Hospitals and clinics want to disinfect empty rooms with ultraviolet light between patients. We need a UV-C disinfection tower that one person wheels in by hand, plugs in and leaves.

1. Volume is 500 a year. It is a middle-priced product.
2. Surfaces 5 m away on every side should get 500 J/m2 of UV-C in ten minutes, with light coming directly from 0.4 m to 1.6 m above the floor.
3. It runs from one 16 A socket, 100 to 240 V, at about 1.4 kW. Customers' cords end in an IEC 60320 C19 connector.
4. It passes a door opening 700 mm wide and 2,000 mm high, and weighs no more than 50 kg.
5. One person pushes it from any side, with hands about 1 m up. Parked, it must not tip on a 10 degree slope.
6. Loads: 250 N sideways on the handle with the base held; 400 N upward on each lifting grip at the base; 250 N down on the emergency stop; 500 N on top of the base.
7. It is started from outside the room. It speaks a warning, shows its state to all sides and sends a picture of the room in front of it.
8. The light goes out when someone walks in from any side, even with software hung or one power contact welded. A standing person can reach the emergency stop.
9. It works indoors up to 35 °C, under its own UV, and is wiped with disinfectant.
10. Lamps change by hand without tools. The electrics can be reached with the tower standing. Our service cable has a three-pole M8 plug to IEC 61076-2-104.
11. We have a general metal shop with cutting, forming, machining and welding. Outside suppliers cover castings, forgings, plastics, rubber, extrusions, springs, electronics and coatings.

The designer's answer:

**Light first, then height**

The dose sets the lamps. Low-pressure mercury lamps turn roughly a third of their input into UV-C. Eight lamps of 155 W take 1,240 W and give about 410 W of UV. Spread over a 5 m sphere of 314 m2, that is 1.3 W/m2, or about 790 J/m2 in ten minutes. A central column hides 84 of each lamp's 360 degrees. If it reflected nothing, about 600 J/m2 would remain. Four lamps would give half and miss the 500. Ballast losses of about 140 W and 26 W of electronics bring the total to 1.4 kW, which is 14 A at 100 V.

I choose single-ended lamps, 1,554 mm between faces, standing from 282 to 1,836 mm above the floor. Two tiers of shorter lamps would double the sockets and leave a dark band in the middle. With the head on top the tower is 1,945 mm high, 55 under the door.

**One column for four jobs**

The lamps stand on a 252 mm circle round an aluminium column of 168 mm. The column reflects light, carries the head, guides the head's cooling air and hides its cable. A column rolled from sheet would show a seam between the lamps and need end rings welded in. An extruded 6063-T6 profile with a 2 mm wall has six closed screw ports inside, so both ends need only tapping and one pin hole. At 500 a year I use about 790 m of it, enough to justify a die.

Pushed at its top, the free tower tips before the force reaches 100 N. That force puts about 166 N m on the column's foot. With a section modulus of 42,800 mm3 the stress is under 4 MPa, and the top moves about half a millimetre, so the lamps keep their line.

Each lamp plugs down into a ceramic socket. Its top stands in a silicone cup, chosen to cushion the ceramic cap. A 1 mm wire spring of 15 mm mean diameter and 3.5 coils gives 0.74 N/mm. Compressed by 10.5 mm it presses with about 8 N on a lamp that weighs under 2 N. Lifting the lamp 8 mm frees its 7.2 mm pins against about 15 N of spring and weight, and the foot swings out by hand.

**Pushing it without tipping it**

Pushing from any side asks for a ring, not a bar. I could hang the ring on the column, but then every shove would go into the part that holds the lamps' tops in line. Instead, four stainless posts outside the lamps carry it from the chassis, 1,047 mm up. Each post stands on a diagonal, between two lamps.

A push of 250 N in line with the tower's axis puts 62.5 N on each post. The weakest section is a 12 mm hole near the foot, 877 mm below the ring, where the moment is 55 N m. With a 22 x 3 tube that gives about 145 MPa, even if the ring and the brackets at deck height add no support. A 2 mm wall would reach about 180, too close to the 205 or so at which 304 yields.

The four braked casters are bought, each rated at 80 kg, more than the whole tower. They sit on a 315 mm radius, partly outside the shell's corners, on die-cast lugs. With their plates wholly under the chassis the radius would be about 250 mm. The tower would then tip at about 62 N on the ring if a wheel is blocked. The lugs raise that to about 82 N: 443 N of weight on a 193 mm lever, divided by 1.047 m.

For lifting, two bent 16 mm stainless rods rise from the chassis through the deck, with 37 mm of room for fingers. As a plain beam of 270 mm, a rod under 400 N sees 67 MPa.

**A base that opens upward**

All heavy electrics sit low. The eight ballasts stand in two racks, with the mains parts to the left, and the 12 V supply and control board to the right. Two 92 mm fans draw air in at the left and push it out at the right. Carrying away 140 W at a 10 K rise takes about 42 m3/h.

Doors in the skirt would add seams to wipe and show only one side of the electrics. I make skirt and deck one welded shell that slides up the posts. Its 276 mm bore passes the 273 mm lamp ring, so sockets and column stay put. Four rail screws and five shell screws come out from below with the tower standing. The price is that all eight lamps must come out first, since the bore would pass their caps with less than 3 mm to spare.

The chassis is 5 mm steel plate, with a welded pedestal under the column. Skirt and brackets are laser-cut and formed, and the deck is spun, because at 500 a year a mould for a 540 mm shell costs too much. The lugs, at 2,000 a year, earn a die. The head's bowl and lid are moulded: the bowl combines sensor windows, lamp seats, vents and screw bosses, and the opal lid spreads the status light. The bowl is painted against the UV.

**Seeing people, and going dark**

Four bought motion sensors, each 102 degrees wide, close the circle; three would leave gaps. They sit 1,896 mm up with a vertical half angle of 46 degrees. Looking level, they would first see the floor 1.8 m away. Tilted down 30 degrees, they see it from about 0.5 m straight ahead, and from farther out between two sensors.

Two relays stand in series in the lamp supply. Each has its own sensor loop, and neither loop passes through software. The emergency stop has two closed contacts, one for each relay's coil. It stands on the ring over the rear left post, its top 1,166 mm up, and its lead drops through that post. Pressing it with 250 N loads the post straight down.

The head holds a computer with a radio card for the remote start, a forward camera, a speaker and the ring of light. Its own fan draws floor air up the column, away from the lamps' warm plume. One six-core cable climbs the same way. The service socket sits under a small cover in the deck, and its lead has slack for 300 mm of shell lift.

**Order of assembly**

Weld and plate the frame, then fit lugs, casters and electrics. Sockets are wired while the base is open; foot flange and column follow. The shell comes down over the column, then the handle. The stop's plugged lead is drawn down its post while the shell hangs from the ring. The head is built on a bench, and the lamps go in last.

**Check against the brief**

- Dose: about 600 J/m2 or more by estimate with new lamps; to be tested, also with worn ones, which sets when they must be changed. Direct light from 0.4 to 1.6 m: met, with electrodes at about 0.35 and 1.77 m, except for the narrow strips that the ring, posts and stop shade.
- Supply: met, 1.4 kW, 14 A at 100 V, C20 inlet.
- Door: met. The lugs span 555 mm, and casters turned outward with their pedals span about 605.
- Mass: my budget was 40 kg and the sum of the pieces is nearer 45; under the 50 as drawn, but to be weighed. The new base and the radars still have to fit into the 5 kg left.
- Slope: met by calculation. With the centre of mass near 0.5 m and casters turned inward, it tips at about 21 degrees.
- Handle: one person can push from any side on a level floor; met, as rolling takes roughly 3% of the weight, some 13 N, and tipping 82. Over a sill it isn't safe yet. By calculation the posts hold 250 N in line with the tower's axis; a push off to one side and the joint of foot and chassis are to be tested.
- Grips and stop: met by calculation, with 67 MPa in a grip and under 5 in the stop's post, against 205. The 500 N on the deck is to be tested.
- Remote start, warning, status and picture: the tower's own devices are provided; to be tested. The remote control for outside the room still has to be chosen and the software written.
- Cut-off: a hung processor or one welded relay leaves the other relay to open; to be tested. Not met near 35 °C, where a person is hardly warmer than the room and the motion sensors can miss someone walking in. The stop's height is met.
- 35 °C: temperatures in base and head are to be tested. Its own UV: the life of paint, plastics and rubber is to be tested. Wiping: to be tested; the joints on top of the base are sealed or shed outward, except that liquid can collect round the column's foot, where a bead of sealant must be added, and the side vents are open, so no hosing.
- Lamp change: no tools needed, but the raised pins clear the socket by only 0.8 mm; to be tested. Standing access: met, by nine screws from below. Service plug: met, with a three-pole M8 socket to IEC 61076-2-104.
- Cost: not costed; whether it suits a middle-priced product has to be worked out from suppliers' prices before release.

Three weak spots remain. A blocked wheel tips the tower at about 82 N on the ring, even in a slow push. Before release the base must change so that one person can take it over a door sill without tipping it. The door limits its width, not its length, but casters farther out won't do alone: to climb 5 mm at a steady push, 76 mm wheels would have to stand nearly 0.6 m ahead of the middle, so larger wheels are needed too. The sensors miss a person who keeps still, and near 35 °C even one who walks in, so staff must clear the room and close the door. Before release each needs a radar presence sensor beside it that opens both loops too, even when the radar's own processor hangs; its reach for someone lying still is to be tested, as is whether people behind a thin wall set it off, and it adds cost. A sensor that has gone deaf shows only in a walk test, so the controller arms the tower only after one. The speaker names each side in turn. Someone stands still straight in front of its sensor until the loops close, then waves on the spot when told to, and both loops must open at once. All four sensors share the loops, so if that person walked off instead, the next sensor would answer for a deaf one. With the radars in, the test has to show each sensor and each radar by itself, or one would answer for the other. If a sensor goes deaf after the test, the radar will still watch that side. The new base and the radars aren't in the model yet: it still has the old base on 76 mm wheels, and motion sensors without radar.

design.py (build123d, millimetres) builds the pieces and their assembly, and ends with product, the parts list, where each made piece names the folder of its shop programs. Its other words: bodies: what moves as one, the first standing still; joins: how the copies of a body hold; joints: a tree, each at 0 in the pose drawn; holds_by: the pair that keeps a setting, or hand, or load; stops: copies that meet at the end of a range; rolls: how it runs on the floor; springs: their two ends; cables: drawn only; order: each copy with the way it comes from, and how far; show: about six seconds of the product at work; along: threaded on before the wire is fixed; in_place: wound, tied or threaded where it sits; yearly: how many are made in a year; spec: the ratings, loads, sizes and flows of such a product; aside: pushed off its place meanwhile; drives: what moves each axis. Part 1 of 3:

FILE: design.py
"""UV-C disinfection tower: eight lamps round a reflector column, on four locking casters."""
import math

from build123d import *


UP = (Align.CENTER, Align.CENTER, Align.MIN)
DOWN = (Align.CENTER, Align.CENTER, Align.MAX)
CLEAR = {2.5: 2.9, 3: 3.4, 4: 4.5, 6: 6.6, 8: 9}  # clearance holes
CLINCH_HOLE = {3: 4.2, 4: 5.4, 6: 8.7}
PITCH = {2.5: 0.45, 3: 0.5, 4: 0.7, 6: 1, 8: 1.25}
SUNK_D = 6.72  # head of ISO 10642 M3
EDGE_BREAK = 0.3  # brushed onto the cut edges of sheets that are too large to tumble
DIAGONALS = (45, 135, 225, 315)


def polar(radius, angle, side=0):
    """The point at that radius and angle, moved sideways to the left."""
    c, s = math.cos(math.radians(angle)), math.sin(math.radians(angle))
    return radius * c - side * s, radius * s + side * c


def grid(dx, dy, x=0, y=0):
    return [(x + i * dx / 2, y + j * dy / 2) for j in (-1, 1) for i in (-1, 1)]


def grown(size, gap):
    """A rounded rectangle's sizes, with that gap all round."""
    return size[0] + 2 * gap, size[1] + 2 * gap, size[2] + gap


def tan(angle):
    return math.tan(math.radians(angle))


# Shell
SHELL_HALF, SIDE_R, CORNER_R = 270, 660, 165
SKIRT_Z, DECK_Z, PLATEAU_Z = 120, 250, 280
SHELL_T = 2
SKIRT_H = DECK_Z - SHELL_T - SKIRT_Z
SIDE_CENTRE = SHELL_HALF - SIDE_R
CORNER_CENTRE = (SIDE_CENTRE + math.sqrt(2 * (SIDE_R - CORNER_R) ** 2 - SIDE_CENTRE ** 2)) / 2
SIDE_ANGLE = math.degrees(math.asin(CORNER_CENTRE / (SIDE_R - CORNER_R)))
PLATEAU_R, PLATEAU_EDGE, COVE_R, DECK_EDGE, DECK_STEP = 139, 6, 57, 1, 0.8
COVE_ANGLE = math.degrees(math.acos(1 - (PLATEAU_Z - DECK_Z) / (PLATEAU_EDGE + COVE_R)))
COVE_FOOT = PLATEAU_R + polar(PLATEAU_EDGE + COVE_R, COVE_ANGLE)[1]
VENT_COUNT, VENT_PITCH, VENT_W, VENT_H, VENT_ROWS = 20, 11.7, 5, 41, (160, 208)
WINDOW_W, WINDOW_H, WINDOW_R, WINDOW_Z = 136, 48, 6, 156  # round the inlet panel
TAB_X, TAB_W, TAB_H, TAB_FOOT, TAB_HOLE, TAB_CLEAR = 70, 20, 24, 20, 13, 8  # the posts place the shell, and its screws float 2
TAB_ANGLE = math.degrees(math.asin(TAB_X / SIDE_R))
SERVICE_X, SERVICE_COVER, SERVICE_GAP, SERVICE_NOTCH = -225, (20, 46, 4), 0.5, (2.5, 12)
# Under the cover: a seat on two weld studs, with a sealed service socket
SERVICE_SEAT, SERVICE_SEAT_T, SEAT_RECESS, SEAT_DEPTH, SEAT_BOSS, SEAT_THREAD, SEAT_DRILL = (38, 82, 6), 8, (31, 57, 8), 1.4, 8, 5, 6
SEAT_STUDS, SEAT_SINK, SEAT_GASKET, SEAT_GASKET_T = [(0, -35), (0, 35)], 8, (30, 56, 7.5), 2
DATA_AT, DATA_THREAD, DATA_DEPTH, DATA_LEAD, DATA_RING, DATA_GROOVE = (0, 12.5), (10, 0.75), 12, 3, (10, 1.5), (13.8, 1.15)  # M8 socket, IEC 61076-2-104
SEAT_GASKET_HOLES = [(SEAT_BOSS + 1, [(0, 0)]), (DATA_THREAD[0] + 2, [DATA_AT])]
SEAT_Z = DECK_Z - SHELL_T - SERVICE_SEAT_T

# Lamps: four-pin single-ended base, pins 2.4 on 6.3 x 7.9
LAMP_R, LAMP_ANGLES = 126, [22.5 + 45 * k for k in range(8)]
LAMP_L, LAMP_D, CAP_D, CAP_L, CAP_FLOOR = 1554, 15, 18.5, 33, 5
PIN_D, PIN_L, PIN_GRID = 2.4, 7.2, (6.3, 7.9)
EAR_PITCH, EAR_W, LAMP_RING_D = 32, 9, 273
SOCKET_HEAD, SOCKET_RISE = 20, 2.5  # 6.25 of air and of creepage from a pin to earthed metal
SOCKET_BODY, SOCKET_FLANGE, SOCKET_H, SOCKET_PLAY, EAR_T, EAR_HOLE, LAMP_RING_T = (15, 17, 5), (20, 22, 7.5), 18, 0.3, 2, 4, 5
SOCKET_SEAL, SOCKET_SQUEEZE, DECK_SEAL = 0.5, 0.1, (5, 4)
EAR_POCKET = EAR_T + SOCKET_SEAL - SOCKET_SQUEEZE  # the ears lie flush in the plateau
LAMP_Z = PLATEAU_Z + SOCKET_RISE
LAMPS = [polar(LAMP_R, a) for a in LAMP_ANGLES]
EAR_HOLES = [polar(LAMP_R, a, s * EAR_PITCH / 2) for a in LAMP_ANGLES for s in (-1, 1)]

# Column and foot flange
COLUMN_D, COLUMN_TOP = 168, 1864
COLUMN_WALL, PORT_R, PORT_D, PORT_BOSS, PORT_THREAD, PORT_COUNT = 2, 78, 5, 10, 20, 6
PORTS = [polar(PORT_R, 360 / PORT_COUNT * k) for k in range(PORT_COUNT)]
DOWEL_R, DOWEL_ANGLE, DOWEL_D, DOWEL_L, DOWEL_PORT, DOWEL_BOSS, DOWEL_HOLE = 79, 270, 4, 24, 3.5, 7.5, 4.3
DOWEL = polar(DOWEL_R, DOWEL_ANGLE)
FLANGE_D, FLANGE_RIM, FLANGE_H, FLANGE_SEAT = 204, 1.5, 4.5, 169.2
FLANGE_FLOOR, FLANGE_BORE, FLANGE_PILOT, PILOT_L, FLANGE_LEAD = 2, 120, 129.4, 9, 0.5
DECK_BORE = LAMP_RING_D + 3  # the shell lifts past the lamp ring and its sockets
PEDESTAL_TOP = PLATEAU_Z - LAMP_RING_T
COLUMN_Z = PLATEAU_Z + FLANGE_FLOOR
COLUMN_L = COLUMN_TOP - COLUMN_Z

# Handle and deck rails
POST_XY, TUBE_D, RING_Z, POST_HOLE = 174, 22, 1047, 24
RING_WALL, POST_WALL, COPE_D, COPE_DROP = 2, 3, 22, 3
PLUG_D, PLUG_L, PLUG_RIM, PLUG_LEAD = 15.6, 20, 3, 0.8
RING_R = POST_XY * math.sqrt(2)
RAIL_X, RAIL_SPAN, RAIL_D, RAIL_Z, RAIL_BEND, RAIL_HOLE = 220, 270, 16, 295, 48, 23
RAIL_THREAD, RAIL_DRILL = 18, 22
POSTS = [polar(RING_R, a) for a in DIAGONALS]
RAIL_FEET = grid(2 * RAIL_X, RAIL_SPAN)

# Emergency stop, behind the lamps on top of the rear left post; its lead drops straight down that post
STOP_ANGLE, STEM_L, STOP_PLATE_D, STOP_PLATE_T, RING_HOLE = DIAGONALS[1], 19, 35, 6, 14
HOOD_D, HOOD_MOUTH, HOOD_BORE, HOOD_H, HOOD_TOP, HOOD_EDGE = 40, 35.4, 32, 72, 3, 1
BUSH_D, BUSH_L, BUSH_FLANGE, BUSH_BORE, BUSH_THREAD, BUSH_LEAD = 13.6, 48, 3, 6.8, 8, 1
GLAND_THREAD, GLAND_H, GLAND_FLATS = (8, 6), 15, 11  # cable gland M8
STOP_HOLE, STOP_KEY, STOP_HEAD, STOP_DEPTH = 22.3, (13, 3.2), 40, 30  # IEC 60947-5-1 panel hole, with its notch
STOP_LEAD, LEAD_BORE, LEAD_HOLE, LEAD_GRIP, LEAD_Z = 3.5, 4, 12, 6.5, 170  # the lead's four-pole JST PH plug, 10.8 over its corners, passes each hole
CLIP_AT, CLIP_ARM, CLIP_W, CLIP_T = (-137, 115), 9, 10, 1.2
CLIP_SCREW = (CLIP_AT[0], CLIP_AT[1] + CLIP_ARM)
STOP_AT = polar(RING_R, STOP_ANGLE)
STEM_TOP = RING_Z + COPE_DROP + STEM_L
STOP_Z = STEM_TOP + HOOD_H

# Lugs and casters
CASTER_R, CASTER_H, CASTER_PLATE, CASTER_HOLES = 315, 111, (92, 60, 3), (74, 44)
WHEEL_D, WHEEL_W, HUB_D, AXLE_D, TRAIL, CROWN_D, CROWN_Z = 76, 30, 46, 8, 30, 60, 100
PEDAL_PIVOT, PEDAL_THROW, SHOE_R = (38, 84), 30, 3
CASTER_HEADINGS = (225, 315, 110, 180)  # the way each wheel trails
LUG_BAND = SKIRT_Z - CASTER_H
LUG_TIP, LUG_ROOT, LUG_BROW, LUG_CREST = (47, 30), (-27, 52), (22, 18.5, 35.5), (-15, 45)
LUG_TAIL, LUG_WALL, LUG_DRAFT, LUG_THREAD = (-88, 20), 3.5, 3, 10.5
LUG_GAP = 2  # room for the scatter of the welded skirt
LUG_EDGE = 2
PEG_AT, PEG_D, PEG_H, PEG_PLAY, POCKET_R = (-52, 14), 5, 3, 0.6, 0.8

# Frame
CHASSIS_T, PEDESTAL_T, CHASSIS_GAP, HATCH_D = 5, 4, 2.5, 180
CHASSIS_SINK = 4.6  # breaks the mouths of the M4 threads on the open underside
FLOOR_Z = SKIRT_Z + CHASSIS_T
PEDESTAL_D, PEDESTAL_WALL, PEDESTAL_BORE, SOCKET_WAY = 200, 2.5, 130, 20
PEDESTAL_PLATE_D = LAMP_RING_D + 2 * DECK_SEAL[0]
TENON_ANGLES, TENON_W, TENON_H, TENON_HOLE = (-110, 20, 130), 6, 3, 6.8  # unevenly spaced, so that tube and plates meet one way only
TENONS = [polar((PEDESTAL_D - PEDESTAL_WALL) / 2, a) for a in TENON_ANGLES]
PEDESTAL_H = PEDESTAL_TOP - PEDESTAL_T - FLOOR_Z
HARNESS_Z, HARNESS_D, GROMMET_D = 185, 6, 20  # the harness's six-pole JST XH plugs pass the grommets' holes
BRACKET_T, BRACKET_L, BRACKET_W, BRACKET_H, BRACKET_PLAY = 3, 112, 34, 119.5, 1.2
BRACKET_PITCH = math.dist((POST_XY, POST_XY), (RAIL_X, RAIL_SPAN / 2))
GASKET, GASKET_T, GASKET_GRIP = (98, 34, 8), 5, 0.6  # the deck squeezes it to 3.5
COVER_W, COVER_T, COVER_R, COVER_HOLES = 200, 1.5, 14, grid(172, 172)
INTAKE_SLOT, INTAKE_GRID, MAT_D, MAT_T = (50, 4), (56, 10, 2, 11), 170, 5
THIN, RELIEF = 1.5, 4.5  # sheet of shelves and light brackets; how far a wall ends short of a bent tab

# Electrics in the base
BALLAST, BALLAST_EARS, BALLAST_HOLES, BALLAST_PITCH, RACK_Y = (210, 44, 32), 234, 222, 50, 174
SHELF_L, SHELF_W, SHELF_H, SHELF_FOOT, SHELF_HOLES = 240, 105, 50, 15, (180, 123)
SHELF_NUTS = grid(BALLAST_HOLES, BALLAST_PITCH)
# Every screw of the electrics lies outside the pedestal plate, under a straight driver
POWER_X, POWER_HOLES, FILTER_Y, RELAY_YS, LIMITER_Y, BLOCK_Y = -178, 60, -82, (-38, 1), 39, 86
POWER_SCREWS = [(POWER_X + s * POWER_HOLES / 2, y) for y in (FILTER_Y, *RELAY_YS, LIMITER_Y, BLOCK_Y) for s in (-1, 1)]
FILTER_H, RELAY_H, BLOCK_H, BLADE_H = 28, 34, 22, 8
LIVE_X, NEUTRAL_X, THIRD_X, FILTER_ROW, RELAY_ROW, BLOCK_ROW = -15, 0, 17, 12, 7, 16  # terminals, from a unit's middle
STUDS, TAG_SPAN, TAG_H, TAG_T = [(-228, -84), (-228, 84)], 24, 10, 0.8
WIDE_WASHER = (4.3, 12, 1.6)  # DIN 7349
TOOTHED = {4: (4.3, 8, 0.5), 6: (6.4, 11, 0.7)}  # DIN 6797 A: bore, outside, thickness
SUPPLY, SUPPLY_AT = (82, 99, 30), (153, -52)
SUPPLY_HOLES = [(0, -27.5), (0, 27.5)]
SUPPLY_SCREWS = [(SUPPLY_AT[0] + x, SUPPLY_AT[1] + y) for x, y in SUPPLY_HOLES]
PANEL_X, PANEL_T, PANEL_W, PANEL_H, PANEL_WING, PANEL_FOOT, PANEL_RELIEF = -252, 2, 150, 63, 9, 24, 5
PANEL_HOLES, PANEL_STUD = [(16, -57), (16, 57)], (16, 0)
PANEL_SCREWS = [(PANEL_X + x, y) for x, y in PANEL_HOLES]
INLET_Y, INLET_CUT, INLET_HOLES, INLET_DEPTH = -32, (32.5, 24.5), 42, 22  # IEC 60320 C20
BREAKER_Y, BREAKER_CUT, BREAKER_DEPTH, BREAKER_BLADES = 32, (22, 30), 28, (12, 14)  # two-pole rocker cut-out; each upright pair of blades is a pole
DEVICE_H = WINDOW_Z - FLOOR_Z
ROOF_H, ROOF_SLOPE, ROOF_L, ROOF_W, ROOF_EAVE, ROOF_TAB, ROOF_NOTCH = 72, 10, 51, 134, 13, (18, 25), (2, 4)
ROOF_SCREWS = [(s * (ROOF_W - ROOF_TAB[0]) / 2, 52.5) for s in (-1, 1)]
FAN_X, FAN_YS, FAN_H, FAN_SIZE, FAN_T, FAN_HOLES, FAN_BORE = 234, (-48, 48), 58, 92, 25, 82.5, 88  # 92 mm fan
BAFFLE_W, BAFFLE_H, BAFFLE_WING, BAFFLE_FOOT, BAFFLE_HOLES = 206, 114, 20, 19, [(12, -60), (12, 60)]
BAFFLE_SCREWS = [(FAN_X + x, y) for x, y in BAFFLE_HOLES]
FAN_SCREWS = [p for y in FAN_YS for p in grid(FAN_HOLES, FAN_HOLES, y, FAN_H)]
PCB_T, PCB_CORNER, PCB_HOLE, STANDOFF_L, PLUG_H = 1.6, 3, 3.2, 12, 7
CONTROL_SIZE, CONTROL_AT, CONTROL_HOLES = (80, 92), (156, 54), [(-7, -41), *grid(70, 82)[1:]]
CONTROL_Z = SKIRT_Z + STANDOFF_L
CONTROL_SCREWS = [(CONTROL_AT[0] + x, CONTROL_AT[1] + y) for x, y in CONTROL_HOLES]
CONTROL_PLUGS = {"supply": (8, -39), "stop": (15, 39), "relay 1": (-34, 16), "relay 2": (-34, 1), "head": (-22, -39),
                 "fan 1": (34, -22), "fan 2": (34, -10), "front rack": (23, -39), "rear rack": (0, 40), "service": (34, 6)}

# Head
HEAD_Z, HEAD_R, HEAD_FOOT_R, TAPER_H, BOWL_H, LID_H, LID_EDGE, BOWL_EDGE = 1848, 158, 141, 26, 77, 20, 7, 4
LID_Z = HEAD_Z + BOWL_H
WALL, DRAFT, ROOT_R, LIP, LIP_H, LIP_GAP, COLLAR_H, COLLAR_GAP = 3, 1, 1, 1, 3, 0.9, 9, 0.8
SLOT_R, SLOT_SIZE, SLOT_COUNT, SLOT_STEP = 148.5, (7, 6), 11, 5.5
SENSOR_Z, POD_D, POD_FRONT, POD_BORE, POD_EDGE, CAMERA_D, SENSOR_PLAY = 1896, 36, 160, 21, 1, 14, 1.6
SENSOR_TILT, DOME_R, DOME_D, DOME_H = 30, 158, 20.7, 10  # each sensor looks down out of its level pod, about its dome's centre
CAMERA_ANGLE, CAMERA_HOLE = 270, 15.5
HOLDER_D, HOLDER_L = 24.6, 26
HOLDER_BORE, HOLDER_WAIST, HOLDER_BARB, HOLDER_TOP = 19.2, 22.6, 24.2, 9
HOLDER_ROOF, SPRING_D, SPRING_WIRE, SPRING_COILS, SPRING_FREE, SPRING_SEAT = 2, 16, 1, 3.5, 29, 15.2  # 8 N on a lamp of 1.7 N
SPRING_L = HEAD_Z + HOLDER_TOP - HOLDER_ROOF - LAMP_Z - LAMP_L
# Inside the head
BOSS_R, BOSS_D, BOSS_PILOT, PILLAR_D, PILLAR_WALL, LID_BOSS_Z = 100, 6.2, 2.3, 14, 2.2, 1930
PILLARS = [polar(BOSS_R, a) for a in LAMP_ANGLES[0::2]]
BOWL_BOSSES = [polar(BOSS_R, a) for a in LAMP_ANGLES[1::2]]
PLATE_D, PLATE_T, PILLAR_HOLE, HARNESS_AT = 280, 3, 18, (0, 62)
PLATE_Z = COLUMN_TOP + PLATE_T
POD_L, POD_SCREWS, POD_PILOT, POD_PILOT_L, SPACER_T, WINDOW_ROOT = 24, 29, 1.7, 7.5, 0.5, 148
MOUNT_W, MOUNT_FOOT, MOUNT_WINDOW, MOUNT_HOLES = 38, 25, (20, 22), (18, 22)
CAMERA_R, CAMERA_MOUNT_H, SENSOR_MOUNT_H = 146, 46, 50
SENSOR_BACK = DOME_H + PCB_T + SPACER_T  # from the dome's centre to the bracket
SENSOR_RISE = (SENSOR_Z - PLATE_Z + polar(SENSOR_BACK, SENSOR_TILT)[1]) / polar(1, SENSOR_TILT)[0]
SENSOR_HEEL = DOME_R - polar(SENSOR_BACK, -SENSOR_TILT, SENSOR_RISE)[0]
MOUNT_HEELS = [*[(SENSOR_HEEL, a) for a in DIAGONALS], (CAMERA_R, CAMERA_ANGLE)]
MOUNT_SCREWS = [polar(r - MOUNT_HOLES[0], a, s * MOUNT_HOLES[1] / 2) for r, a in MOUNT_HEELS for s in (-1, 1)]
SENSOR_BOARD, SENSOR_DROP, SENSOR_PLUG, SENSOR_HOLE = (36, 24), 6, -12, 2.4
SPEAKER_AT, SPEAKER_D, SPEAKER_H, SPEAKER_HOLE, SPEAKER_EARS, GRILLE_D, GRILLE_R = (0, 113), 36, 14, 32, 46, 4, 9
SPEAKER_SCREWS = [(SPEAKER_AT[0] + s * SPEAKER_EARS / 2, SPEAKER_AT[1]) for s in (-1, 1)]
COMPUTER_AT, COMPUTER_HOLES, USB_AT = (-28, 0), grid(58, 86), (10, -50)
MODULE_AT, MODULE_HOLES = (-4, 2), grid(37, 62)
MODULE_H, COOLER_SIZE, COOLER_T, COOLER_BORE, COOLER_HOLES, COOLER_PLUG = 25, 40, 10, 38, grid(32, 32), (30, -24)  # 40 mm fan on the heat sink
AIR_HOLE, FAN_LEAD_AT, COLUMN_FAN_SCREWS = 74, (12, -61), grid(FAN_HOLES, FAN_HOLES)  # 92 mm fan under the head plate
HUB_SIZE, HUB_AT, HUB_HOLES = (52, 96), (44, 0), grid(43, 87)
HUB_PLUGS = {"harness": (0, 42), "computer": (-21, 0), "sensor 1": (21, 30), "sensor 2": (-21, 30), "sensor 3": (-21, -30),
             "sensor 4": (21, -30), "light": (21, -12), "speaker": (21, 12), "fan": (-21, -14)}
BOARD_Z = COLUMN_TOP + STANDOFF_L
HEAD_STANDOFFS = [(at[0] + x, at[1] + y) for at, holes in ((COMPUTER_AT, COMPUTER_HOLES), (HUB_AT, HUB_HOLES)) for x, y in holes]
LIGHT_IN, LIGHT_OUT, LIGHT_SPAN, LIGHT_R, LIGHT_HOLE_ANGLE, LIGHT_PLUG_ANGLE = 130, 151, 80, 137, 15, 38.5
LIGHT_ANGLES = (0, 90, 180, 270)
LIGHT_SCREWS = [polar(LIGHT_R, a + s * LIGHT_HOLE_ANGLE) for a in LIGHT_ANGLES for s in (-1, 1)]
ANTENNAS = [(-70, 0), (70, 0)]

TAB_R = math.sqrt((SIDE_R - SHELL_T) ** 2 - TAB_W ** 2 / 4)
TAB_PLACES = [Rot(0, 0, a) * Pos(SIDE_CENTRE, 0, FLOOR_Z) * Rot(0, 0, s * TAB_ANGLE) * Pos(TAB_R, 0, 0) for a in (90, 270) for s in (-1, 1)]
TAB_PLACES.append(Rot(0, 0, 90) * Pos(SIDE_CENTRE + TAB_R, 0, FLOOR_Z))  # the fifth earths the shell
TAB_SCREWS = [tuple((p * Pos(-TAB_HOLE, 0, 0)).position)[:2] for p in TAB_PLACES]
INNER_CASTER_SCREWS = [polar(CASTER_R - CASTER_HOLES[0] / 2, a, s * CASTER_HOLES[1] / 2) for a in DIAGONALS for s in (-1, 1)]
OUTER_CASTER_SCREWS = [polar(CASTER_R + CASTER_HOLES[0] / 2, a, s * CASTER_HOLES[1] / 2) for a in DIAGONALS for s in (-1, 1)]
PEGS = [polar(CASTER_R + PEG_AT[0], a, s * PEG_AT[1]) for a in DIAGONALS for s in (-1, 1)]
BALLAST_SCREWS = [(x, s * RACK_Y + y) for s in (-1, 1) for x, y in SHELF_NUTS]
SHELF_SCREWS = [p for s in (-1, 1) for p in grid(*SHELF_HOLES, 0, s * RACK_Y)]
CHASSIS_TAPPED = BALLAST_SCREWS + SHELF_SCREWS + POWER_SCREWS + PANEL_SCREWS + BAFFLE_SCREWS + COVER_HOLES + [CLIP_SCREW]
CHASSIS_HOLES = [(HATCH_D, [(0, 0)]), (CLEAR[8], POSTS + RAIL_FEET), (TAB_CLEAR, TAB_SCREWS), (PEG_D + PEG_PLAY, PEGS), (TENON_HOLE, TENONS)]
CHASSIS_DRILLED = [(CLINCH_HOLE[6], INNER_CASTER_SCREWS), (CLINCH_HOLE[3], CONTROL_SCREWS), (4, STUDS), (CLEAR[3], SUPPLY_SCREWS)]
COLUMN_HOLES = [(CLEAR[6], PORTS), (DOWEL_HOLE, [DOWEL])]
PLATE_HOLES = [*COLUMN_HOLES, (PILLAR_HOLE, PILLARS), (CLEAR[3], BOWL_BOSSES), (GROMMET_D, [HARNESS_AT, FAN_LEAD_AT]), (SPEAKER_HOLE, [SPEAKER_AT]),
               (CLINCH_HOLE[3], MOUNT_SCREWS + SPEAKER_SCREWS + HEAD_STANDOFFS), (AIR_HOLE, [(0, 0)]), (CLINCH_HOLE[4], COLUMN_FAN_SCREWS)]


# Sketches that several pieces share

def shell_outline(inset=0):
    """The base's plan: four bowed sides and four round corners."""
    x, y = polar(SIDE_R - inset, SIDE_ANGLE)
    x += SIDE_CENTRE
    with BuildSketch() as plan:
        with BuildLine():
            for a in (0, 90, 180, 270):
                RadiusArc(polar(x, a, -y), polar(x, a, y), inset - SIDE_R)
                RadiusArc(polar(x, a, y), polar(y, a, x), inset - CORNER_R)
        make_face()
    return plan.sketch


def folded(middle, t, plane=Plane.XZ):
    """The section of a sheet along its middle line, with an inside radius of one thickness."""
    with BuildSketch(plane) as section:
        with BuildLine():
            FilletPolyline(middle, radius=1.5 * t)
        trace(line_width=t)
    return section.sketch


def pierced(groups):
    with BuildSketch() as holes:
        for d, places in groups:
            with Locations(places):
                Circle(d / 2)
    return holes.sketch


# Frame

def make_chassis_plate():
    with BuildPart() as plate:
        extrude(shell_outline(SHELL_T + CHASSIS_GAP) - pierced(CHASSIS_HOLES), CHASSIS_T)
        chamfer(plate.edges().filter_by(Plane.XY), EDGE_BREAK)
        extrude(pierced(CHASSIS_DRILLED), CHASSIS_T, mode=Mode.SUBTRACT)
        with Locations(on(CHASSIS_TAPPED, 0, FLIP)):
            CounterSinkHole(4 / 2, CHASSIS_SINK / 2, counter_sink_angle=90)
    return plate.part


def make_pedestal_tube():
    with BuildPart() as tube:
        with BuildSketch() as wall:
            Circle(PEDESTAL_D / 2)
            Circle(PEDESTAL_D / 2 - PEDESTAL_WALL, mode=Mode.SUBTRACT)
        extrude(amount=PEDESTAL_H)
        with BuildSketch(Plane.XY.offset(-TENON_H), Plane.XY.offset(PEDESTAL_H)):
            with Locations([Location(at, a) for at, a in zip(TENONS, TENON_ANGLES)]):
                Rectangle(2 * PEDESTAL_WALL, TENON_W)
            add(wall.sketch, mode=Mode.INTERSECT)
        extrude(amount=TENON_H)
        with BuildSketch(Plane.YZ), Locations((0, HARNESS_Z - FLOOR_Z)):
            Circle(GROMMET_D / 2)
        extrude(amount=PEDESTAL_D, mode=Mode.SUBTRACT)
    return tube.part


def pedestal_plan():
    with BuildSketch() as plan:
        Circle(PEDESTAL_PLATE_D / 2)
        add(pierced([(PEDESTAL_BORE, [(0, 0)]), *COLUMN_HOLES, (SOCKET_WAY, LAMPS), (TENON_HOLE, TENONS)]), mode=Mode.SUBTRACT)
    return plan.sketch


def make_pedestal_plate():
    with BuildPart() as plate:
        extrude(pedestal_plan(), PEDESTAL_T)
        with Locations(EAR_HOLES):
            Hole(3 / 2)
    return plate.part


def make_post_bracket():
    x, z = (BRACKET_L - BRACKET_T) / 2, BRACKET_H - BRACKET_T / 2
    with BuildPart() as bracket:
        extrude(folded([(-x, 0), (-x, z), (x, z), (x, 0)], BRACKET_T), BRACKET_W / 2, both=True)
        for side, d in ((-1, TUBE_D), (1, RAIL_D)):
            with Locations((side * BRACKET_PITCH / 2, 0, BRACKET_H)):
                Hole((d + BRACKET_PLAY) / 2, BRACKET_T)
    return bracket.part


def make_post_gasket():
    """Closed-cell sponge between bracket and deck, tight round a post and a rail."""
    with BuildPart() as gasket:
        with BuildSketch():
            RectangleRounded(*GASKET)
        extrude(amount=GASKET_T)
        for side, d in ((-1, TUBE_D), (1, RAIL_D)):
            with Locations((side * BRACKET_PITCH / 2, 0)):
                Hole((d - GASKET_GRIP) / 2)
    return gasket.part


def lamp_ring_plan():
    with BuildSketch() as plan:
        Circle(LAMP_RING_D / 2)
        add(pierced([(PEDESTAL_BORE, [(0, 0)]), *COLUMN_HOLES, (EAR_HOLE, EAR_HOLES)]), mode=Mode.SUBTRACT)
    return plan.sketch


def ear_pocket():
    """The seat of a socket's flange, open toward the lamp ring's rim."""
    w, length, r = grown(SOCKET_FLANGE, SOCKET_PLAY)
    with BuildSketch() as pocket:
        SlotCenterToCenter(EAR_PITCH, EAR_W + 2 * SOCKET_PLAY, rotation=90)
        with Locations((r / 2, 0)):
            RectangleRounded(w + r, length, r)
    return pocket.sketch


def make_lamp_ring():
    """The plateau that carries the sockets; the foot flange clamps it on the pedestal."""
    pocket = ear_pocket()
    with BuildPart() as ring:
        extrude(lamp_ring_plan(), LAMP_RING_T)
        with BuildSketch(Plane.XY.offset(LAMP_RING_T)), PolarLocations(LAMP_R, len(LAMPS), LAMP_ANGLES[0]):
            add(pocket)
        extrude(amount=-EAR_POCKET, mode=Mode.SUBTRACT)
        with BuildSketch(), PolarLocations(LAMP_R, len(LAMPS), LAMP_ANGLES[0]):
            RectangleRounded(*grown(SOCKET_BODY, SOCKET_PLAY))
        extrude(amount=LAMP_RING_T, mode=Mode.SUBTRACT)
    return ring.part


def make_bottom_cover():
    with BuildPart() as cover:
        with BuildSketch():
            RectangleRounded(COVER_W, COVER_W, COVER_R)
            with GridLocations(*INTAKE_GRID):  # the head's cooling air comes in here
                SlotOverall(*INTAKE_SLOT, mode=Mode.SUBTRACT)
        extrude(amount=COVER_T)
        with Locations(COVER_HOLES):
            Hole(CLEAR[4] / 2)
    return cover.part


def lug_facets(inset):
    """The planes of the lug's nose, crown and flanks, facing out."""
    tip, root = Vector(*LUG_TIP, LUG_BAND), Vector(*LUG_ROOT, LUG_BAND)
    brow, crest, across = Vector(LUG_BROW), Vector(LUG_CREST[0], 0, LUG_CREST[1]), Vector(0, 1, 0)
    flank = (root - tip).cross(brow - tip)
    faces = [(tip, across.cross(brow - tip)), (brow, across.cross(crest - brow)), (tip, flank),
             (Vector(tip.X, -tip.Y, tip.Z), Vector(flank.X, -flank.Y, flank.Z))]
    return [Plane(at, z_dir=normal).offset(-inset) for at, normal in faces]


def lug_plan(inset):
    half = [LUG_TIP, LUG_ROOT, LUG_TAIL]
    with BuildSketch() as plan:
        Polygon(*half, *[(x, -y) for x, y in reversed(half)], align=None)
        offset(amount=-inset, kind=Kind.INTERSECTION) if inset else None
    return plan.sketch


def skirt_corner(z, grow, draft):
    """The skirt's corner as the lug meets it: a cone that stands on z."""
    r, h = CORNER_R + LUG_GAP + grow, 2 * LUG_CREST[1]
    with BuildPart() as corner, Locations((CORNER_CENTRE * math.sqrt(2) - CASTER_R, 0, z)):
        Cone(r, r + h * tan(draft), h, align=UP)
    return corner.part


def lug_pockets():
    """What is cored out of the lug from below: under the hump, and under the tongue."""
    x, y = CASTER_HOLES[0] / 2, CASTER_HOLES[1] / 2
    boss, post_boss, high = CLEAR[6] / 2 + LUG_WALL, CLEAR[8] / 2 + LUG_WALL + 1, LUG_CREST[1]
    with BuildPart() as hump:
        extrude(lug_plan(LUG_WALL), high, taper=LUG_DRAFT)
        for plane in lug_facets(LUG_WALL):
            split(bisect_by=plane, keep=Keep.BOTTOM)
        add(skirt_corner(0, LUG_WALL - 1, LUG_DRAFT), mode=Mode.SUBTRACT)
        with BuildSketch(), Locations((x + boss, y + boss), (x + boss, -y - boss)):
            RectangleRounded(4 * boss - 2, 4 * boss - 2, boss - 1)
        extrude(amount=high, taper=-LUG_DRAFT, mode=Mode.SUBTRACT)
        fillet(hump.edges() - hump.edges().group_by(Axis.Z)[0], POCKET_R)
    with BuildPart() as tongue:
        extrude(lug_plan(LUG_WALL), LUG_BAND - LUG_WALL, taper=LUG_DRAFT + 2)
        add(skirt_corner(0, -1, -LUG_DRAFT - 2), mode=Mode.INTERSECT)
        for at, r in (((-x, y), boss), ((-x, -y), boss), ((RING_R - CASTER_R, 0), post_boss)):
            with Locations(at):
                Cone(r, r + LUG_BAND * tan(LUG_DRAFT + 2), LUG_BAND, align=UP, mode=Mode.SUBTRACT)
        with BuildSketch():  # ribs from the bosses to the hump
            with Locations((-x / 2, y), (-x / 2, -y)):
                Rectangle(x, LUG_WALL - 1)
            Rectangle(-2 * LUG_TAIL[0], LUG_WALL - 1)
        extrude(amount=LUG_BAND, taper=-LUG_DRAFT - 2, mode=Mode.SUBTRACT)
    return [hump.part, *[pocket.fillet(POCKET_R, pocket.edges() - pocket.edges().group_by(Axis.Z)[0]) for pocket in tongue.solids()]]


def lug_body():
    with BuildPart() as hump:
        extrude(lug_plan(0), 2 * LUG_CREST[1])
        split(bisect_by=Plane.XY.offset(LUG_BAND))
        for plane in lug_facets(0):
            split(bisect_by=plane, keep=Keep.BOTTOM)
        add(skirt_corner(LUG_BAND, 0, 1), mode=Mode.SUBTRACT)
        fillet([e for e in hump.edges().filter_by(GeomType.LINE) if e.center().Z > LUG_BAND + 1 and e.center().X > LUG_CREST[0]], LUG_EDGE)
    with BuildPart() as lug:
        with BuildSketch(Plane.XY.offset(LUG_BAND)):
            add(lug_plan(0))
        extrude(amount=-LUG_BAND, taper=-2)
        add(hump.part)
        with Locations((PEG_AT[0], 0, LUG_BAND)), GridLocations(0, 2 * PEG_AT[1], 1, 2):  # pegs that place it on the chassis
            Cone(PEG_D / 2, PEG_D / 2 - 0.5, PEG_H, align=UP)
    return lug.part


def make_lug(as_cast=False):
    x, y = CASTER_HOLES[0] / 2, CASTER_HOLES[1] / 2
    with BuildPart() as lug:
        add(lug_body())
        add(lug_pockets(), mode=Mode.SUBTRACT)
        for at, d in (((-x, y), CLEAR[6]), ((-x, -y), CLEAR[6]), ((RING_R - CASTER_R, 0), CLEAR[8])):
            with Locations(at):
                Cone(d / 2 + LUG_BAND * tan(LUG_DRAFT), d / 2, LUG_BAND, align=UP, mode=Mode.SUBTRACT)
        with Locations((x, y), (x, -y)):
            if as_cast:
                Cone(2.3, 1.7, LUG_THREAD + 1, align=UP, mode=Mode.SUBTRACT)
            else:
                Cylinder(6 / 2, LUG_THREAD, align=UP, mode=Mode.SUBTRACT)
                Cylinder(5 / 2, LUG_THREAD + 2, align=UP, mode=Mode.SUBTRACT)
    return lug.part


# Shell

def make_skirt():
    step = math.degrees(VENT_PITCH / SIDE_R)
    with BuildPart() as skirt:
        with BuildSketch():
            add(shell_outline())
            add(shell_outline(SHELL_T), mode=Mode.SUBTRACT)
        extrude(amount=SKIRT_H)
        # The right side has both rows of vents; the left has the upper one
        for side, rows in ((0, VENT_ROWS), (180, VENT_ROWS[1:])):
            planes = [Plane(Rot(0, 0, side) * Pos(SIDE_CENTRE, 0, z - SKIRT_Z) * Rot(0, 0, step * (k - (VENT_COUNT - 1) / 2)) * Plane.YZ.offset(SIDE_R).location)
                      for z in rows for k in range(VENT_COUNT)]
            with BuildSketch(*planes):
                SlotOverall(VENT_H, VENT_W, rotation=90)
            extrude(amount=2 * SHELL_T, both=True, mode=Mode.SUBTRACT)
        with BuildSketch(Plane.YZ), Locations((0, WINDOW_Z - SKIRT_Z)):
            RectangleRounded(WINDOW_W, WINDOW_H, WINDOW_R)
        extrude(amount=-2 * SHELL_HALF, mode=Mode.SUBTRACT)
        # Both rims, and the outer edges of vents and window
        sides = [face for face in skirt.faces().filter_by(GeomType.CYLINDER) if math.isclose(face.radius, SIDE_R, abs_tol=0.01)]
        openings = [edge for face in sides for wire in face.inner_wires() for edge in wire.edges()]
        levels = skirt.edges().group_by(Axis.Z)
        chamfer([*levels[0], *levels[-1], *openings], EDGE_BREAK)
    return skirt.part


def service_opening():
    with BuildSketch() as opening, Locations((SERVICE_X, 0)):
        RectangleRounded(*grown(SERVICE_COVER, SERVICE_GAP))
    return opening.sketch


def make_deck():
    rise = PLATEAU_Z - DECK_Z
    with BuildPart() as deck:
        with BuildSketch(Plane.XZ):
            with BuildLine():
                for t in (0, SHELL_T):
                    edge = CenterArc((PLATEAU_R, rise - PLATEAU_EDGE), PLATEAU_EDGE - t, 90, -COVE_ANGLE)
                    cove = CenterArc((COVE_FOOT, COVE_R), COVE_R + t, 270 - COVE_ANGLE, COVE_ANGLE)
                    Line((DECK_BORE / 2, rise - t), edge @ 0)
                    Line(cove @ 1, (2 * SHELL_HALF, -t))
                Line((DECK_BORE / 2, rise), (DECK_BORE / 2, rise - SHELL_T))
                Line((2 * SHELL_HALF, 0), (2 * SHELL_HALF, -SHELL_T))
            make_face()
        revolve(axis=Axis.Z)
        extrude(shell_outline(DECK_STEP), 2 * rise, both=True, mode=Mode.INTERSECT)
        fillet(deck.faces().filter_by(Plane.XY).sort_by(Axis.Z)[1].outer_wire().edges(), DECK_EDGE)
        extrude(pierced([(POST_HOLE, POSTS), (RAIL_HOLE, RAIL_FEET)]), rise, both=True, mode=Mode.SUBTRACT)
        extrude(service_opening(), rise, both=True, mode=Mode.SUBTRACT)
    return deck.part


def service_cover_plan():
    with BuildSketch() as plan:
        RectangleRounded(*SERVICE_COVER)
        with Locations((-SERVICE_COVER[0] / 2, 0)):  # for a fingernail
            RectangleRounded(2 * SERVICE_NOTCH[0], SERVICE_NOTCH[1], 1, mode=Mode.SUBTRACT)
    return plan.sketch


def make_service_cover():
    with BuildPart() as cover:
        extrude(service_cover_plan(), SHELL_T)
        with Locations((0, 0, SHELL_T)):
            CounterSinkHole(CLEAR[3] / 2, SUNK_D / 2, counter_sink_angle=90)
    return cover.part


def make_cover_seat():
    """Its rim bears on the deck and the cover on its boss, which sets the gasket's squeeze; the cover's thread is blind."""
    with BuildPart() as seat:
        with BuildSketch():
            RectangleRounded(*SERVICE_SEAT)
        extrude(amount=SERVICE_SEAT_T)
        with BuildSketch(Plane.XY.offset(SERVICE_SEAT_T)):
            RectangleRounded(*SEAT_RECESS)
            Circle(SEAT_BOSS / 2, mode=Mode.SUBTRACT)
        extrude(amount=-SEAT_DEPTH, mode=Mode.SUBTRACT)
        with Locations((0, 0, SERVICE_SEAT_T)):
            Hole(3 / 2, SEAT_THREAD)
            Hole(2.5 / 2, SEAT_DRILL)
            with Locations(DATA_AT):
                Hole(DATA_THREAD[0] / 2)
            with Locations(SEAT_STUDS):
                CounterSinkHole(CLEAR[4] / 2, SEAT_SINK / 2, counter_sink_angle=90)
    return seat.part


def make_seat_gasket():
    """Closed-cell sponge that lies under the deck's edge and the cover, across their gap and the notch."""
    with BuildPart() as gasket:
        with BuildSketch():
            RectangleRounded(*SEAT_GASKET)
            add(pierced(SEAT_GASKET_HOLES), mode=Mode.SUBTRACT)
        extrude(amount=SEAT_GASKET_T)
    return gasket.part


def make_shell_tab():
    t = SHELL_T
    with BuildPart() as tab:
        extrude(folded([(-t / 2, TAB_H), (-t / 2, t / 2), (-TAB_FOOT, t / 2)], t), TAB_W / 2, both=True)
        with Locations((-TAB_HOLE, 0)):
            Hole(CLINCH_HOLE[4] / 2)
    return tab.part


# Carriers of the electrics

def make_ballast_shelf():
    y, z, foot = (SHELF_W - THIN) / 2, SHELF_H - THIN / 2, SHELF_W / 2 + SHELF_FOOT
    middle = [(-foot, THIN / 2), (-y, THIN / 2), (-y, z), (y, z), (y, THIN / 2), (foot, THIN / 2)]
    with BuildPart() as shelf:
        extrude(folded(middle, THIN, Plane.YZ), SHELF_L / 2, both=True)
        extrude(pierced([(CLINCH_HOLE[4], SHELF_NUTS), (CLEAR[4], grid(*SHELF_HOLES))]), SHELF_H, mode=Mode.SUBTRACT)
    return shelf.part


def upright(t, relief, width, height, wing, foot, holes):
    """A wall on x = 0 to t with a foot toward +x, and a wing at each side that reaches x = wing."""
    y = (width - t) / 2
    with BuildPart() as wall:
        with BuildSketch(Plane.XY.offset(relief)):
            add(folded([(wing, -y), (t / 2, -y), (t / 2, y), (wing, y)], t, Plane.XY))
        extrude(amount=height - relief)
        extrude(folded([(t / 2, 2 * relief), (t / 2, t / 2), (foot, t / 2)], t), width / 2 - 2 * relief, both=True)
        with Locations([(*at, t) for at in holes]):
            Hole(CLEAR[4] / 2, t)
    return wall.part


def make_fan_bracket():
    with BuildPart() as bracket:
        add(upright(THIN, RELIEF, BAFFLE_W, BAFFLE_H, BAFFLE_WING, BAFFLE_FOOT, BAFFLE_HOLES))
        with BuildSketch(Plane.YZ):
            add(pierced([(FAN_BORE, [(y, FAN_H) for y in FAN_YS]), (CLINCH_HOLE[4], FAN_SCREWS)]))
        extrude(amount=THIN, mode=Mode.SUBTRACT)
    return bracket.part


def panel_cutouts():
    with BuildSketch() as cut:
        with Locations((INLET_Y, DEVICE_H)):
            RectangleRounded(*INLET_CUT, 2)
        with Locations((BREAKER_Y, DEVICE_H)):
            RectangleRounded(*BREAKER_CUT, 0.8)
        add(pierced([(CLINCH_HOLE[3], [(INLET_Y + s * INLET_HOLES / 2, DEVICE_H) for s in (-1, 1)]), (CLEAR[3], ROOF_SCREWS)]))
    return cut.sketch


def make_inlet_panel():
    t, z = PANEL_T, PANEL_H - PANEL_T / 2
    with BuildPart() as panel:
        add(upright(t, PANEL_RELIEF, PANEL_W, PANEL_H - PANEL_RELIEF, -PANEL_WING, PANEL_FOOT, PANEL_HOLES))
        extrude(folded([(t / 2, PANEL_H - 2 * PANEL_RELIEF), (t / 2, z), (-PANEL_WING, z)], t), PANEL_W / 2 - 2 * PANEL_RELIEF, both=True)
        with BuildSketch(Plane.YZ):
            add(panel_cutouts())
        extrude(amount=t, mode=Mode.SUBTRACT)
        with Locations((*PANEL_STUD, t)):
            Hole(4 / 2, t)
    return panel.part


def roof_plan():
    """The roof as it slopes, from the panel's wall inward; its eave reaches out between two tabs."""
    with BuildSketch() as plan:
        with Locations((ROOF_L, 0)):
            Rectangle(ROOF_L - ROOF_NOTCH[1], ROOF_W, align=(Align.MAX, Align.CENTER))
            Rectangle(ROOF_L + ROOF_EAVE, ROOF_W - 2 * (ROOF_TAB[0] + ROOF_NOTCH[0]), align=(Align.MAX, Align.CENTER))
        fillet(plan.vertices().group_by(Axis.X)[-1], 2 * THIN)
    return plan.sketch


def make_terminal_roof():
    """Covers the blades of inlet and breaker, and sheds outside the inlet panel."""
    middle = [(THIN / 2, -ROOF_TAB[1]), (THIN / 2, -THIN / 2 * tan((90 - ROOF_SLOPE) / 2)), polar(ROOF_L / 2, ROOF_SLOPE, -THIN / 2)]
    with BuildPart() as roof:
        with BuildSketch(Plane.XY.rotated((0, -ROOF_SLOPE, 0))):
            add(roof_plan())
        extrude(amount=-THIN)
        for y, z in ROOF_SCREWS:
            extrude(folded(middle, THIN, Plane.XZ.offset(y)), ROOF_TAB[0] / 2, both=True)
        with BuildSketch(Plane.YZ):
            add(pierced([(CLINCH_HOLE[3], [(y, z - ROOF_H) for y, z in ROOF_SCREWS])]))
        extrude(amount=THIN, mode=Mode.SUBTRACT)
    return roof.part


# Column

def make_foot_flange():
    pilot, rim, seat, lead = FLANGE_PILOT / 2, FLANGE_D / 2, FLANGE_SEAT / 2, FLANGE_LEAD
    with BuildPart() as flange:
        with BuildSketch(Plane.XZ):
            Polygon((FLANGE_BORE / 2, -PILOT_L), (pilot - lead, -PILOT_L), (pilot, lead - PILOT_L), (pilot, 0), (rim - lead, 0), (rim, lead),
                    (rim, FLANGE_RIM), (seat + 2, FLANGE_H), (seat + lead, FLANGE_H),
                    (seat, FLANGE_H - lead), (seat, FLANGE_FLOOR), (FLANGE_BORE / 2, FLANGE_FLOOR), align=None)
        revolve(axis=Axis.Z)
        extrude(pierced(COLUMN_HOLES), FLANGE_FLOOR, mode=Mode.SUBTRACT)
    return flange.part


def column_section():
    """An extruded tube with six closed screw ports inside, and one for the dowels."""
    with BuildSketch() as section:
        Circle(COLUMN_D / 2)
        Circle(COLUMN_D / 2 - COLUMN_WALL, mode=Mode.SUBTRACT)
        for r, count, first, boss, bore in ((PORT_R, PORT_COUNT, 0, PORT_BOSS, PORT_D), (DOWEL_R, 1, DOWEL_ANGLE, DOWEL_BOSS, DOWEL_PORT)):
            with PolarLocations(r, count, first):
                Circle(boss / 2)
                Rectangle(boss / 2, boss * 0.7, align=(Align.MIN, Align.CENTER))
                Circle(bore / 2, mode=Mode.SUBTRACT)
    return section.sketch


def make_column():
    with BuildPart() as column:
        extrude(column_section(), COLUMN_L)
        with Locations([(x, y, z) for z in (0, COLUMN_L - PORT_THREAD) for x, y in PORTS]):
            Cylinder(6 / 2, PORT_THREAD, align=UP, mode=Mode.SUBTRACT)
        with Locations([(*DOWEL, z) for z in (0, COLUMN_L - DOWEL_L / 2)]):
            Cylinder(DOWEL_D / 2, DOWEL_L / 2, align=UP, mode=Mode.SUBTRACT)
    return column.part


# Handle and rails

def make_handle_ring():
    with BuildPart() as ring:
        with BuildSketch(Plane.XZ.rotated((0, 0, STOP_ANGLE))), Locations((RING_R, 0)):
            Circle(TUBE_D / 2)
            Circle(TUBE_D / 2 - RING_WALL, mode=Mode.SUBTRACT)
        revolve(axis=Axis.Z)
        with Locations(STOP_AT):  # in line with the post's and the stem's bores
            Hole(RING_HOLE / 2)
    return ring.part


POST_L = RING_Z - COPE_DROP - FLOOR_Z - PLUG_RIM


def coped_tube(length):
    with BuildPart() as tube:
        with BuildSketch():
            Circle(TUBE_D / 2)
            Circle(TUBE_D / 2 - POST_WALL, mode=Mode.SUBTRACT)
        extrude(amount=length)
        with Locations((0, 0, length + COPE_DROP)):
            Cylinder(COPE_D / 2, 2 * TUBE_D, rotation=(90, 0, 0), mode=Mode.SUBTRACT)
    return tube.part


def make_post():
    with BuildPart() as post:
        add(coped_tube(POST_L))
        with BuildSketch(Plane.YZ), Locations((0, LEAD_Z - FLOOR_Z - PLUG_RIM)):  # vents the welds, and lets the stop's lead out
            Circle(LEAD_HOLE / 2)
        extrude(amount=-TUBE_D, mode=Mode.SUBTRACT)
    return post.part


def make_stop_stem():
    return coped_tube(STEM_L)


def make_stop_plate():
    with BuildPart() as plate:
        Cylinder(STOP_PLATE_D / 2, STOP_PLATE_T, align=UP)
        Hole(TUBE_D / 2 - POST_WALL)
        with Locations(Location((0, 0, STOP_PLATE_T / 2), (90, 0, 0))):
            Hole(3 / 2)
    return plate.part


def make_lead_bush():
    """Lines plate, stem and both walls of the ring, and carries the lead's gland; the hood holds its flange down."""
    with BuildPart() as bush:
        Cylinder(STOP_PLATE_D / 2, BUSH_FLANGE, align=UP)
        Cylinder(BUSH_D / 2, BUSH_L, align=DOWN)
        Hole(BUSH_BORE / 2)
        chamfer(bush.edges().group_by(Axis.Z)[0], BUSH_LEAD)
        with Locations((0, 0, BUSH_FLANGE)):
            Hole(GLAND_THREAD[0] / 2, BUSH_THREAD)
    return bush.part

def make_stop_hood():
    r, mouth, bore, hole = HOOD_D / 2, HOOD_MOUTH / 2, HOOD_BORE / 2, STOP_HOLE / 2
    step, roof = STOP_PLATE_T + BUSH_FLANGE, HOOD_H - HOOD_TOP
    with BuildPart() as hood:
        with BuildSketch(Plane.XZ):
            Polygon((mouth + 0.5, 0), (r - 0.5, 0), (r, 0.5), (r, HOOD_H - HOOD_EDGE), (r - HOOD_EDGE, HOOD_H), (hole, HOOD_H), (hole, roof), (bore, roof),
                    (bore, step), (mouth, step), (mouth, 0.5), align=None)
        revolve(axis=Axis.Z)
        with BuildSketch(Plane.XY.offset(roof)):
            Rectangle(*STOP_KEY, align=(Align.MIN, Align.CENTER))
        extrude(amount=HOOD_TOP, mode=Mode.SUBTRACT)
        with Locations(Location((0, 0, STOP_PLATE_T / 2), (90, 0, 0))):
            Hole(CLEAR[3] / 2)
    return hood.part


def make_post_plug():
    with BuildPart() as plug:
        Cylinder(TUBE_D / 2, PLUG_RIM, align=UP)
        Cylinder(PLUG_D / 2, PLUG_L, align=UP)
        ends = plug.edges().filter_by(GeomType.CIRCLE).sort_by(Axis.Z)
        chamfer([ends[0], ends[-1]], PLUG_LEAD)
        Hole(8 / 2)
    return plug.part


def make_deck_rail():
    y, z = RAIL_SPAN / 2, RAIL_Z - FLOOR_Z
    with BuildPart() as rail:
        with BuildLine(Plane.YZ) as path:
            FilletPolyline((-y, 0), (-y, z), (y, z), (y, 0), radius=RAIL_BEND)
        with BuildSketch(), Locations((0, -y)):
            Circle(RAIL_D / 2)
        sweep(path=path.line)
        chamfer(rail.edges().group_by(Axis.Z)[0], 0.5)
        with Locations((0, -y), (0, y)):
            Cylinder(8 / 2, RAIL_THREAD, align=UP, mode=Mode.SUBTRACT)
            Cylinder(6.8 / 2, RAIL_DRILL, align=UP, mode=Mode.SUBTRACT)
    return rail.part


# Head

def bowl_wall(inset):
    """The corners of the bowl's wall, that far inside its skin: floor to taper, taper to band, rim."""
    band = HEAD_R - (BOWL_H - TAPER_H) * tan(DRAFT)
    slope = math.degrees(math.atan2(TAPER_H, band - HEAD_FOOT_R))
    return [(HEAD_FOOT_R - inset * tan(slope / 2), inset), (band - inset, TAPER_H + inset * tan((90 - slope) / 2)), (HEAD_R - inset, BOWL_H)]


def pillar(inset, top):
    """The solid cone of a pillar for a lid screw, that far inside its skin."""
    r = PILLAR_D / 2 - inset
    with BuildPart() as cone:
        Cone(r + top * tan(DRAFT), r, top, align=UP)
    return cone.part


def sensor_windows(reach):
    """The openings for the four pods, which widen outward."""
    windows, r = [], (POD_D + SENSOR_PLAY) / 2
    for angle in DIAGONALS:
        with BuildPart(Plane((*polar(WINDOW_ROOT, angle), SENSOR_Z - HEAD_Z), z_dir=(*polar(1, angle), 0))) as window:
            Cone(r - 0.1, r - 0.1 + reach * tan(DRAFT), reach, align=UP)
        windows.append(window.part)
    return windows


def make_head_bowl(as_moulded=False):
    bore, lean, top = COLUMN_D / 2 + COLLAR_GAP, LIP_H * tan(DRAFT), LID_BOSS_Z - HEAD_Z
    lip = HEAD_R - WALL + LIP
    with BuildPart() as bowl:
        with BuildSketch(Plane.XZ) as section:
            Polygon((bore + 0.6, 0), *bowl_wall(0), (lip, BOWL_H), (lip - lean, BOWL_H + LIP_H), (HEAD_R - WALL + lean, BOWL_H + LIP_H),
                    *bowl_wall(WALL)[1::-1], (bore + 2.4, WALL), (bore + 2, COLLAR_H), (bore, COLLAR_H), align=None)
            for inset, radius in ((0, BOWL_EDGE), (WALL, 1.5)):
                fillet([v for v in section.vertices() if any(math.dist((v.X, v.Y), p) < 0.01 for p in bowl_wall(inset)[:2])], radius)
            fillet(section.vertices().sort_by_distance((lip, BOWL_H))[0], ROOT_R / 2)
        revolve(axis=Axis.Z)
        with Locations(PILLARS):
            add(pillar(0, top))
            add(pillar(PILLAR_WALL, top - WALL), mode=Mode.SUBTRACT)
            Hole(CLEAR[3] / 2)
        boss = COLUMN_TOP - HEAD_Z - WALL
        with Locations([(x, y, WALL) for x, y in BOWL_BOSSES]):
            Cone(BOSS_D / 2 + boss * tan(DRAFT), BOSS_D / 2, boss, align=UP)
            Cone(BOSS_PILOT / 2 - 0.1, BOSS_PILOT / 2 + 0.05, boss, align=UP, mode=Mode.SUBTRACT)
        fillet([e for e in bowl.edges().filter_by(GeomType.CIRCLE) if abs(e.arc_center.Z - WALL) < 0.01 and BOSS_PILOT < e.radius < BOSS_R], ROOT_R)
        with BuildSketch():  # seats of the lamp holders, and the speaker's grille
            add(pierced([(HOLDER_WAIST, LAMPS), (GRILLE_D, [SPEAKER_AT])]))
            with Locations(SPEAKER_AT), PolarLocations(GRILLE_R, 6):
                Circle(GRILLE_D / 2)
        extrude(amount=WALL, mode=Mode.SUBTRACT)
        with BuildSketch():  # a row of vents between each two pods
            for middle in LIGHT_ANGLES:
                span = SLOT_STEP * (SLOT_COUNT - 1)
                with PolarLocations(SLOT_R, SLOT_COUNT, middle - span / 2, span, endpoint=True):
                    RectangleRounded(*SLOT_SIZE, 2)
        extrude(amount=TAPER_H, mode=Mode.SUBTRACT)
        add(sensor_windows(POD_L), mode=Mode.SUBTRACT)
        if not as_moulded:
            with BuildSketch(Plane((*polar(WINDOW_ROOT, CAMERA_ANGLE), SENSOR_Z - HEAD_Z), z_dir=(*polar(1, CAMERA_ANGLE), 0))):
                Circle(CAMERA_HOLE / 2)
            extrude(amount=POD_L, mode=Mode.SUBTRACT)
    return bowl.part


def make_head_lid():
    rebate, high = HEAD_R - WALL + LIP + LIP_GAP, LIP_H + 0.3
    top, boss = HEAD_R - LID_H * tan(DRAFT), LID_H - WALL - (LID_BOSS_Z - LID_Z)
    with BuildPart() as lid:
        with BuildSketch(Plane.XZ) as section:
            Polygon((0, LID_H - WALL), (top - WALL, LID_H - WALL), (HEAD_R - WALL, high), (rebate - high * tan(DRAFT), high), (rebate, 0),
                    (HEAD_R, 0), (top, LID_H), (0, LID_H), align=None)
            for level, radius in ((-2, LID_EDGE - WALL), (-1, LID_EDGE)):
                fillet([v for v in section.vertices() if v.X > 1 and abs(v.Y - LID_H - (level + 1) * WALL) < 0.01], radius)
            fillet(section.vertices().sort_by_distance((rebate, high))[0], ROOT_R)
        revolve(axis=Axis.Z)
        with Locations([(x, y, LID_BOSS_Z - LID_Z) for x, y in PILLARS + LIGHT_SCREWS]):
            Cone(BOSS_D / 2, BOSS_D / 2 + boss * tan(DRAFT), boss, align=UP)
            Cone(BOSS_PILOT / 2 + 0.05, BOSS_PILOT / 2 - 0.1, boss, align=UP, mode=Mode.SUBTRACT)
        fillet([e for e in lid.edges().filter_by(GeomType.CIRCLE) if abs(e.arc_center.Z - LID_H + WALL) < 0.01 and BOSS_PILOT < e.radius < BOSS_D], ROOT_R)
    return lid.part


def make_head_plate():
    with BuildPart() as plate:
        Cylinder(PLATE_D / 2, PLATE_T, align=UP)
        extrude(pierced(PLATE_HOLES), PLATE_T, mode=Mode.SUBTRACT)
    return plate.part


def mount_cutouts(rise, drop):
    """Two screw holes at that rise from the heel, and a window that lies lower by drop."""
    with BuildSketch() as cut:
        with Locations((0, rise - drop)):
            RectangleRounded(*MOUNT_WINDOW, 2)
        with Locations((0, rise)), GridLocations(POD_SCREWS, 0, 2, 1):
            Circle(CLEAR[2.5] / 2)
    return cut.sketch


def mount(tilt, height, cutouts):
    """An angle with its heel at the origin and its foot toward -x; its wall leans toward +x."""
    middle = [polar(height, 90 - tilt, THIN / 2), (-THIN / 2 * tan((90 - tilt) / 2), THIN / 2), (-MOUNT_FOOT, THIN / 2)]
    with BuildPart() as bracket:
        extrude(folded(middle, THIN), MOUNT_W / 2, both=True)
        with BuildSketch(Plane.YZ.rotated((0, tilt, 0))):
            add(cutouts)
        extrude(amount=-THIN, mode=Mode.SUBTRACT)
        with Locations((-MOUNT_HOLES[0], 0, THIN)), GridLocations(0, MOUNT_HOLES[1], 1, 2):
            Hole(CLEAR[3] / 2, THIN)
    return bracket.part


def make_sensor_bracket():
    return mount(SENSOR_TILT, SENSOR_MOUNT_H, mount_cutouts(SENSOR_RISE, SENSOR_DROP))


def make_camera_bracket():
    return mount(0, CAMERA_MOUNT_H, mount_cutouts(SENSOR_Z - PLATE_Z, 0))


def make_sensor_pod():
    """About the dome's centre. The back is square to the sensor's axis, the bore runs along it, and a countersink frees its view of the floor."""
    sight = Plane.XY.rotated((SENSOR_TILT, 0, 0))
    with BuildPart() as pod:
        with Locations((0, 0, POD_FRONT - DOME_R)):
            Cylinder(POD_D / 2, POD_L, align=DOWN)
        chamfer(pod.edges().sort_by(Axis.Z)[-1], POD_EDGE)
        split(bisect_by=sight.offset(-DOME_H))
        with Locations(sight):
            Hole(POD_BORE / 2)
            Cone(POD_BORE / 2, POD_BORE, POD_BORE / 2, align=UP, mode=Mode.SUBTRACT)
        with Locations(sight.offset(-DOME_H)), GridLocations(POD_SCREWS, 0, 2, 1):
            Cylinder(POD_PILOT / 2, POD_PILOT_L, align=UP, mode=Mode.SUBTRACT)
    return pod.part


def make_lamp_holder():
    """A silicone cup round the lamp's top cap, deep enough to lift the lamp off its pins; its roof grips the spring's last coil."""
    r, bore, waist, barb = HOLDER_D / 2, HOLDER_BORE / 2, HOLDER_WAIST / 2, HOLDER_BARB / 2
    roof, seat = HOLDER_TOP - HOLDER_ROOF, SPRING_SEAT / 2
    with BuildPart() as holder:
        with BuildSketch(Plane.XZ):
            Polygon((bore + 1, -HOLDER_L), (r - 0.5, -HOLDER_L), (r, -HOLDER_L + 3), (r, 0), (waist, 0), (waist, WALL), (barb, WALL), (barb, WALL + 1),
                    (waist - 0.5, HOLDER_TOP), (0, HOLDER_TOP), (0, roof), (seat, roof), (seat, roof - 2), (bore, roof - 6),
                    (bore, -HOLDER_L + 2), align=None)
        revolve(axis=Axis.Z)
    return holder.part


def make_lamp_spring():
    return make_sleeve(SPRING_D - 2 * SPRING_WIRE, SPRING_D, SPRING_L)


# Circuit boards

def board(size, holes, d, middle=(0, 0)):
    with BuildPart() as pcb:
        with BuildSketch(), Locations(middle):
            RectangleRounded(*size, PCB_CORNER)
        extrude(amount=PCB_T)
        with Locations(holes):
            Hole(d / 2)
    return pcb.part


def make_control_board():
    return board(CONTROL_SIZE, CONTROL_HOLES, PCB_HOLE)


def make_head_board():
    return board(HUB_SIZE, HUB_HOLES, PCB_HOLE)


def make_sensor_board():
    return board(SENSOR_BOARD, [(-POD_SCREWS / 2, 0), (POD_SCREWS / 2, 0)], SENSOR_HOLE, (0, -SENSOR_DROP))


def make_light_board():
    with BuildPart() as pcb:
        with BuildSketch():
            with BuildLine():
                inner, outer = [CenterArc((0, 0), r, -LIGHT_SPAN / 2, LIGHT_SPAN) for r in (LIGHT_IN, LIGHT_OUT)]
                Line(inner @ 0, outer @ 0)
                Line(inner @ 1, outer @ 1)
            make_face()
        extrude(amount=PCB_T)
        with Locations(LIGHT_SCREWS[:2]):
            Hole(PCB_HOLE / 2)
    return pcb.part
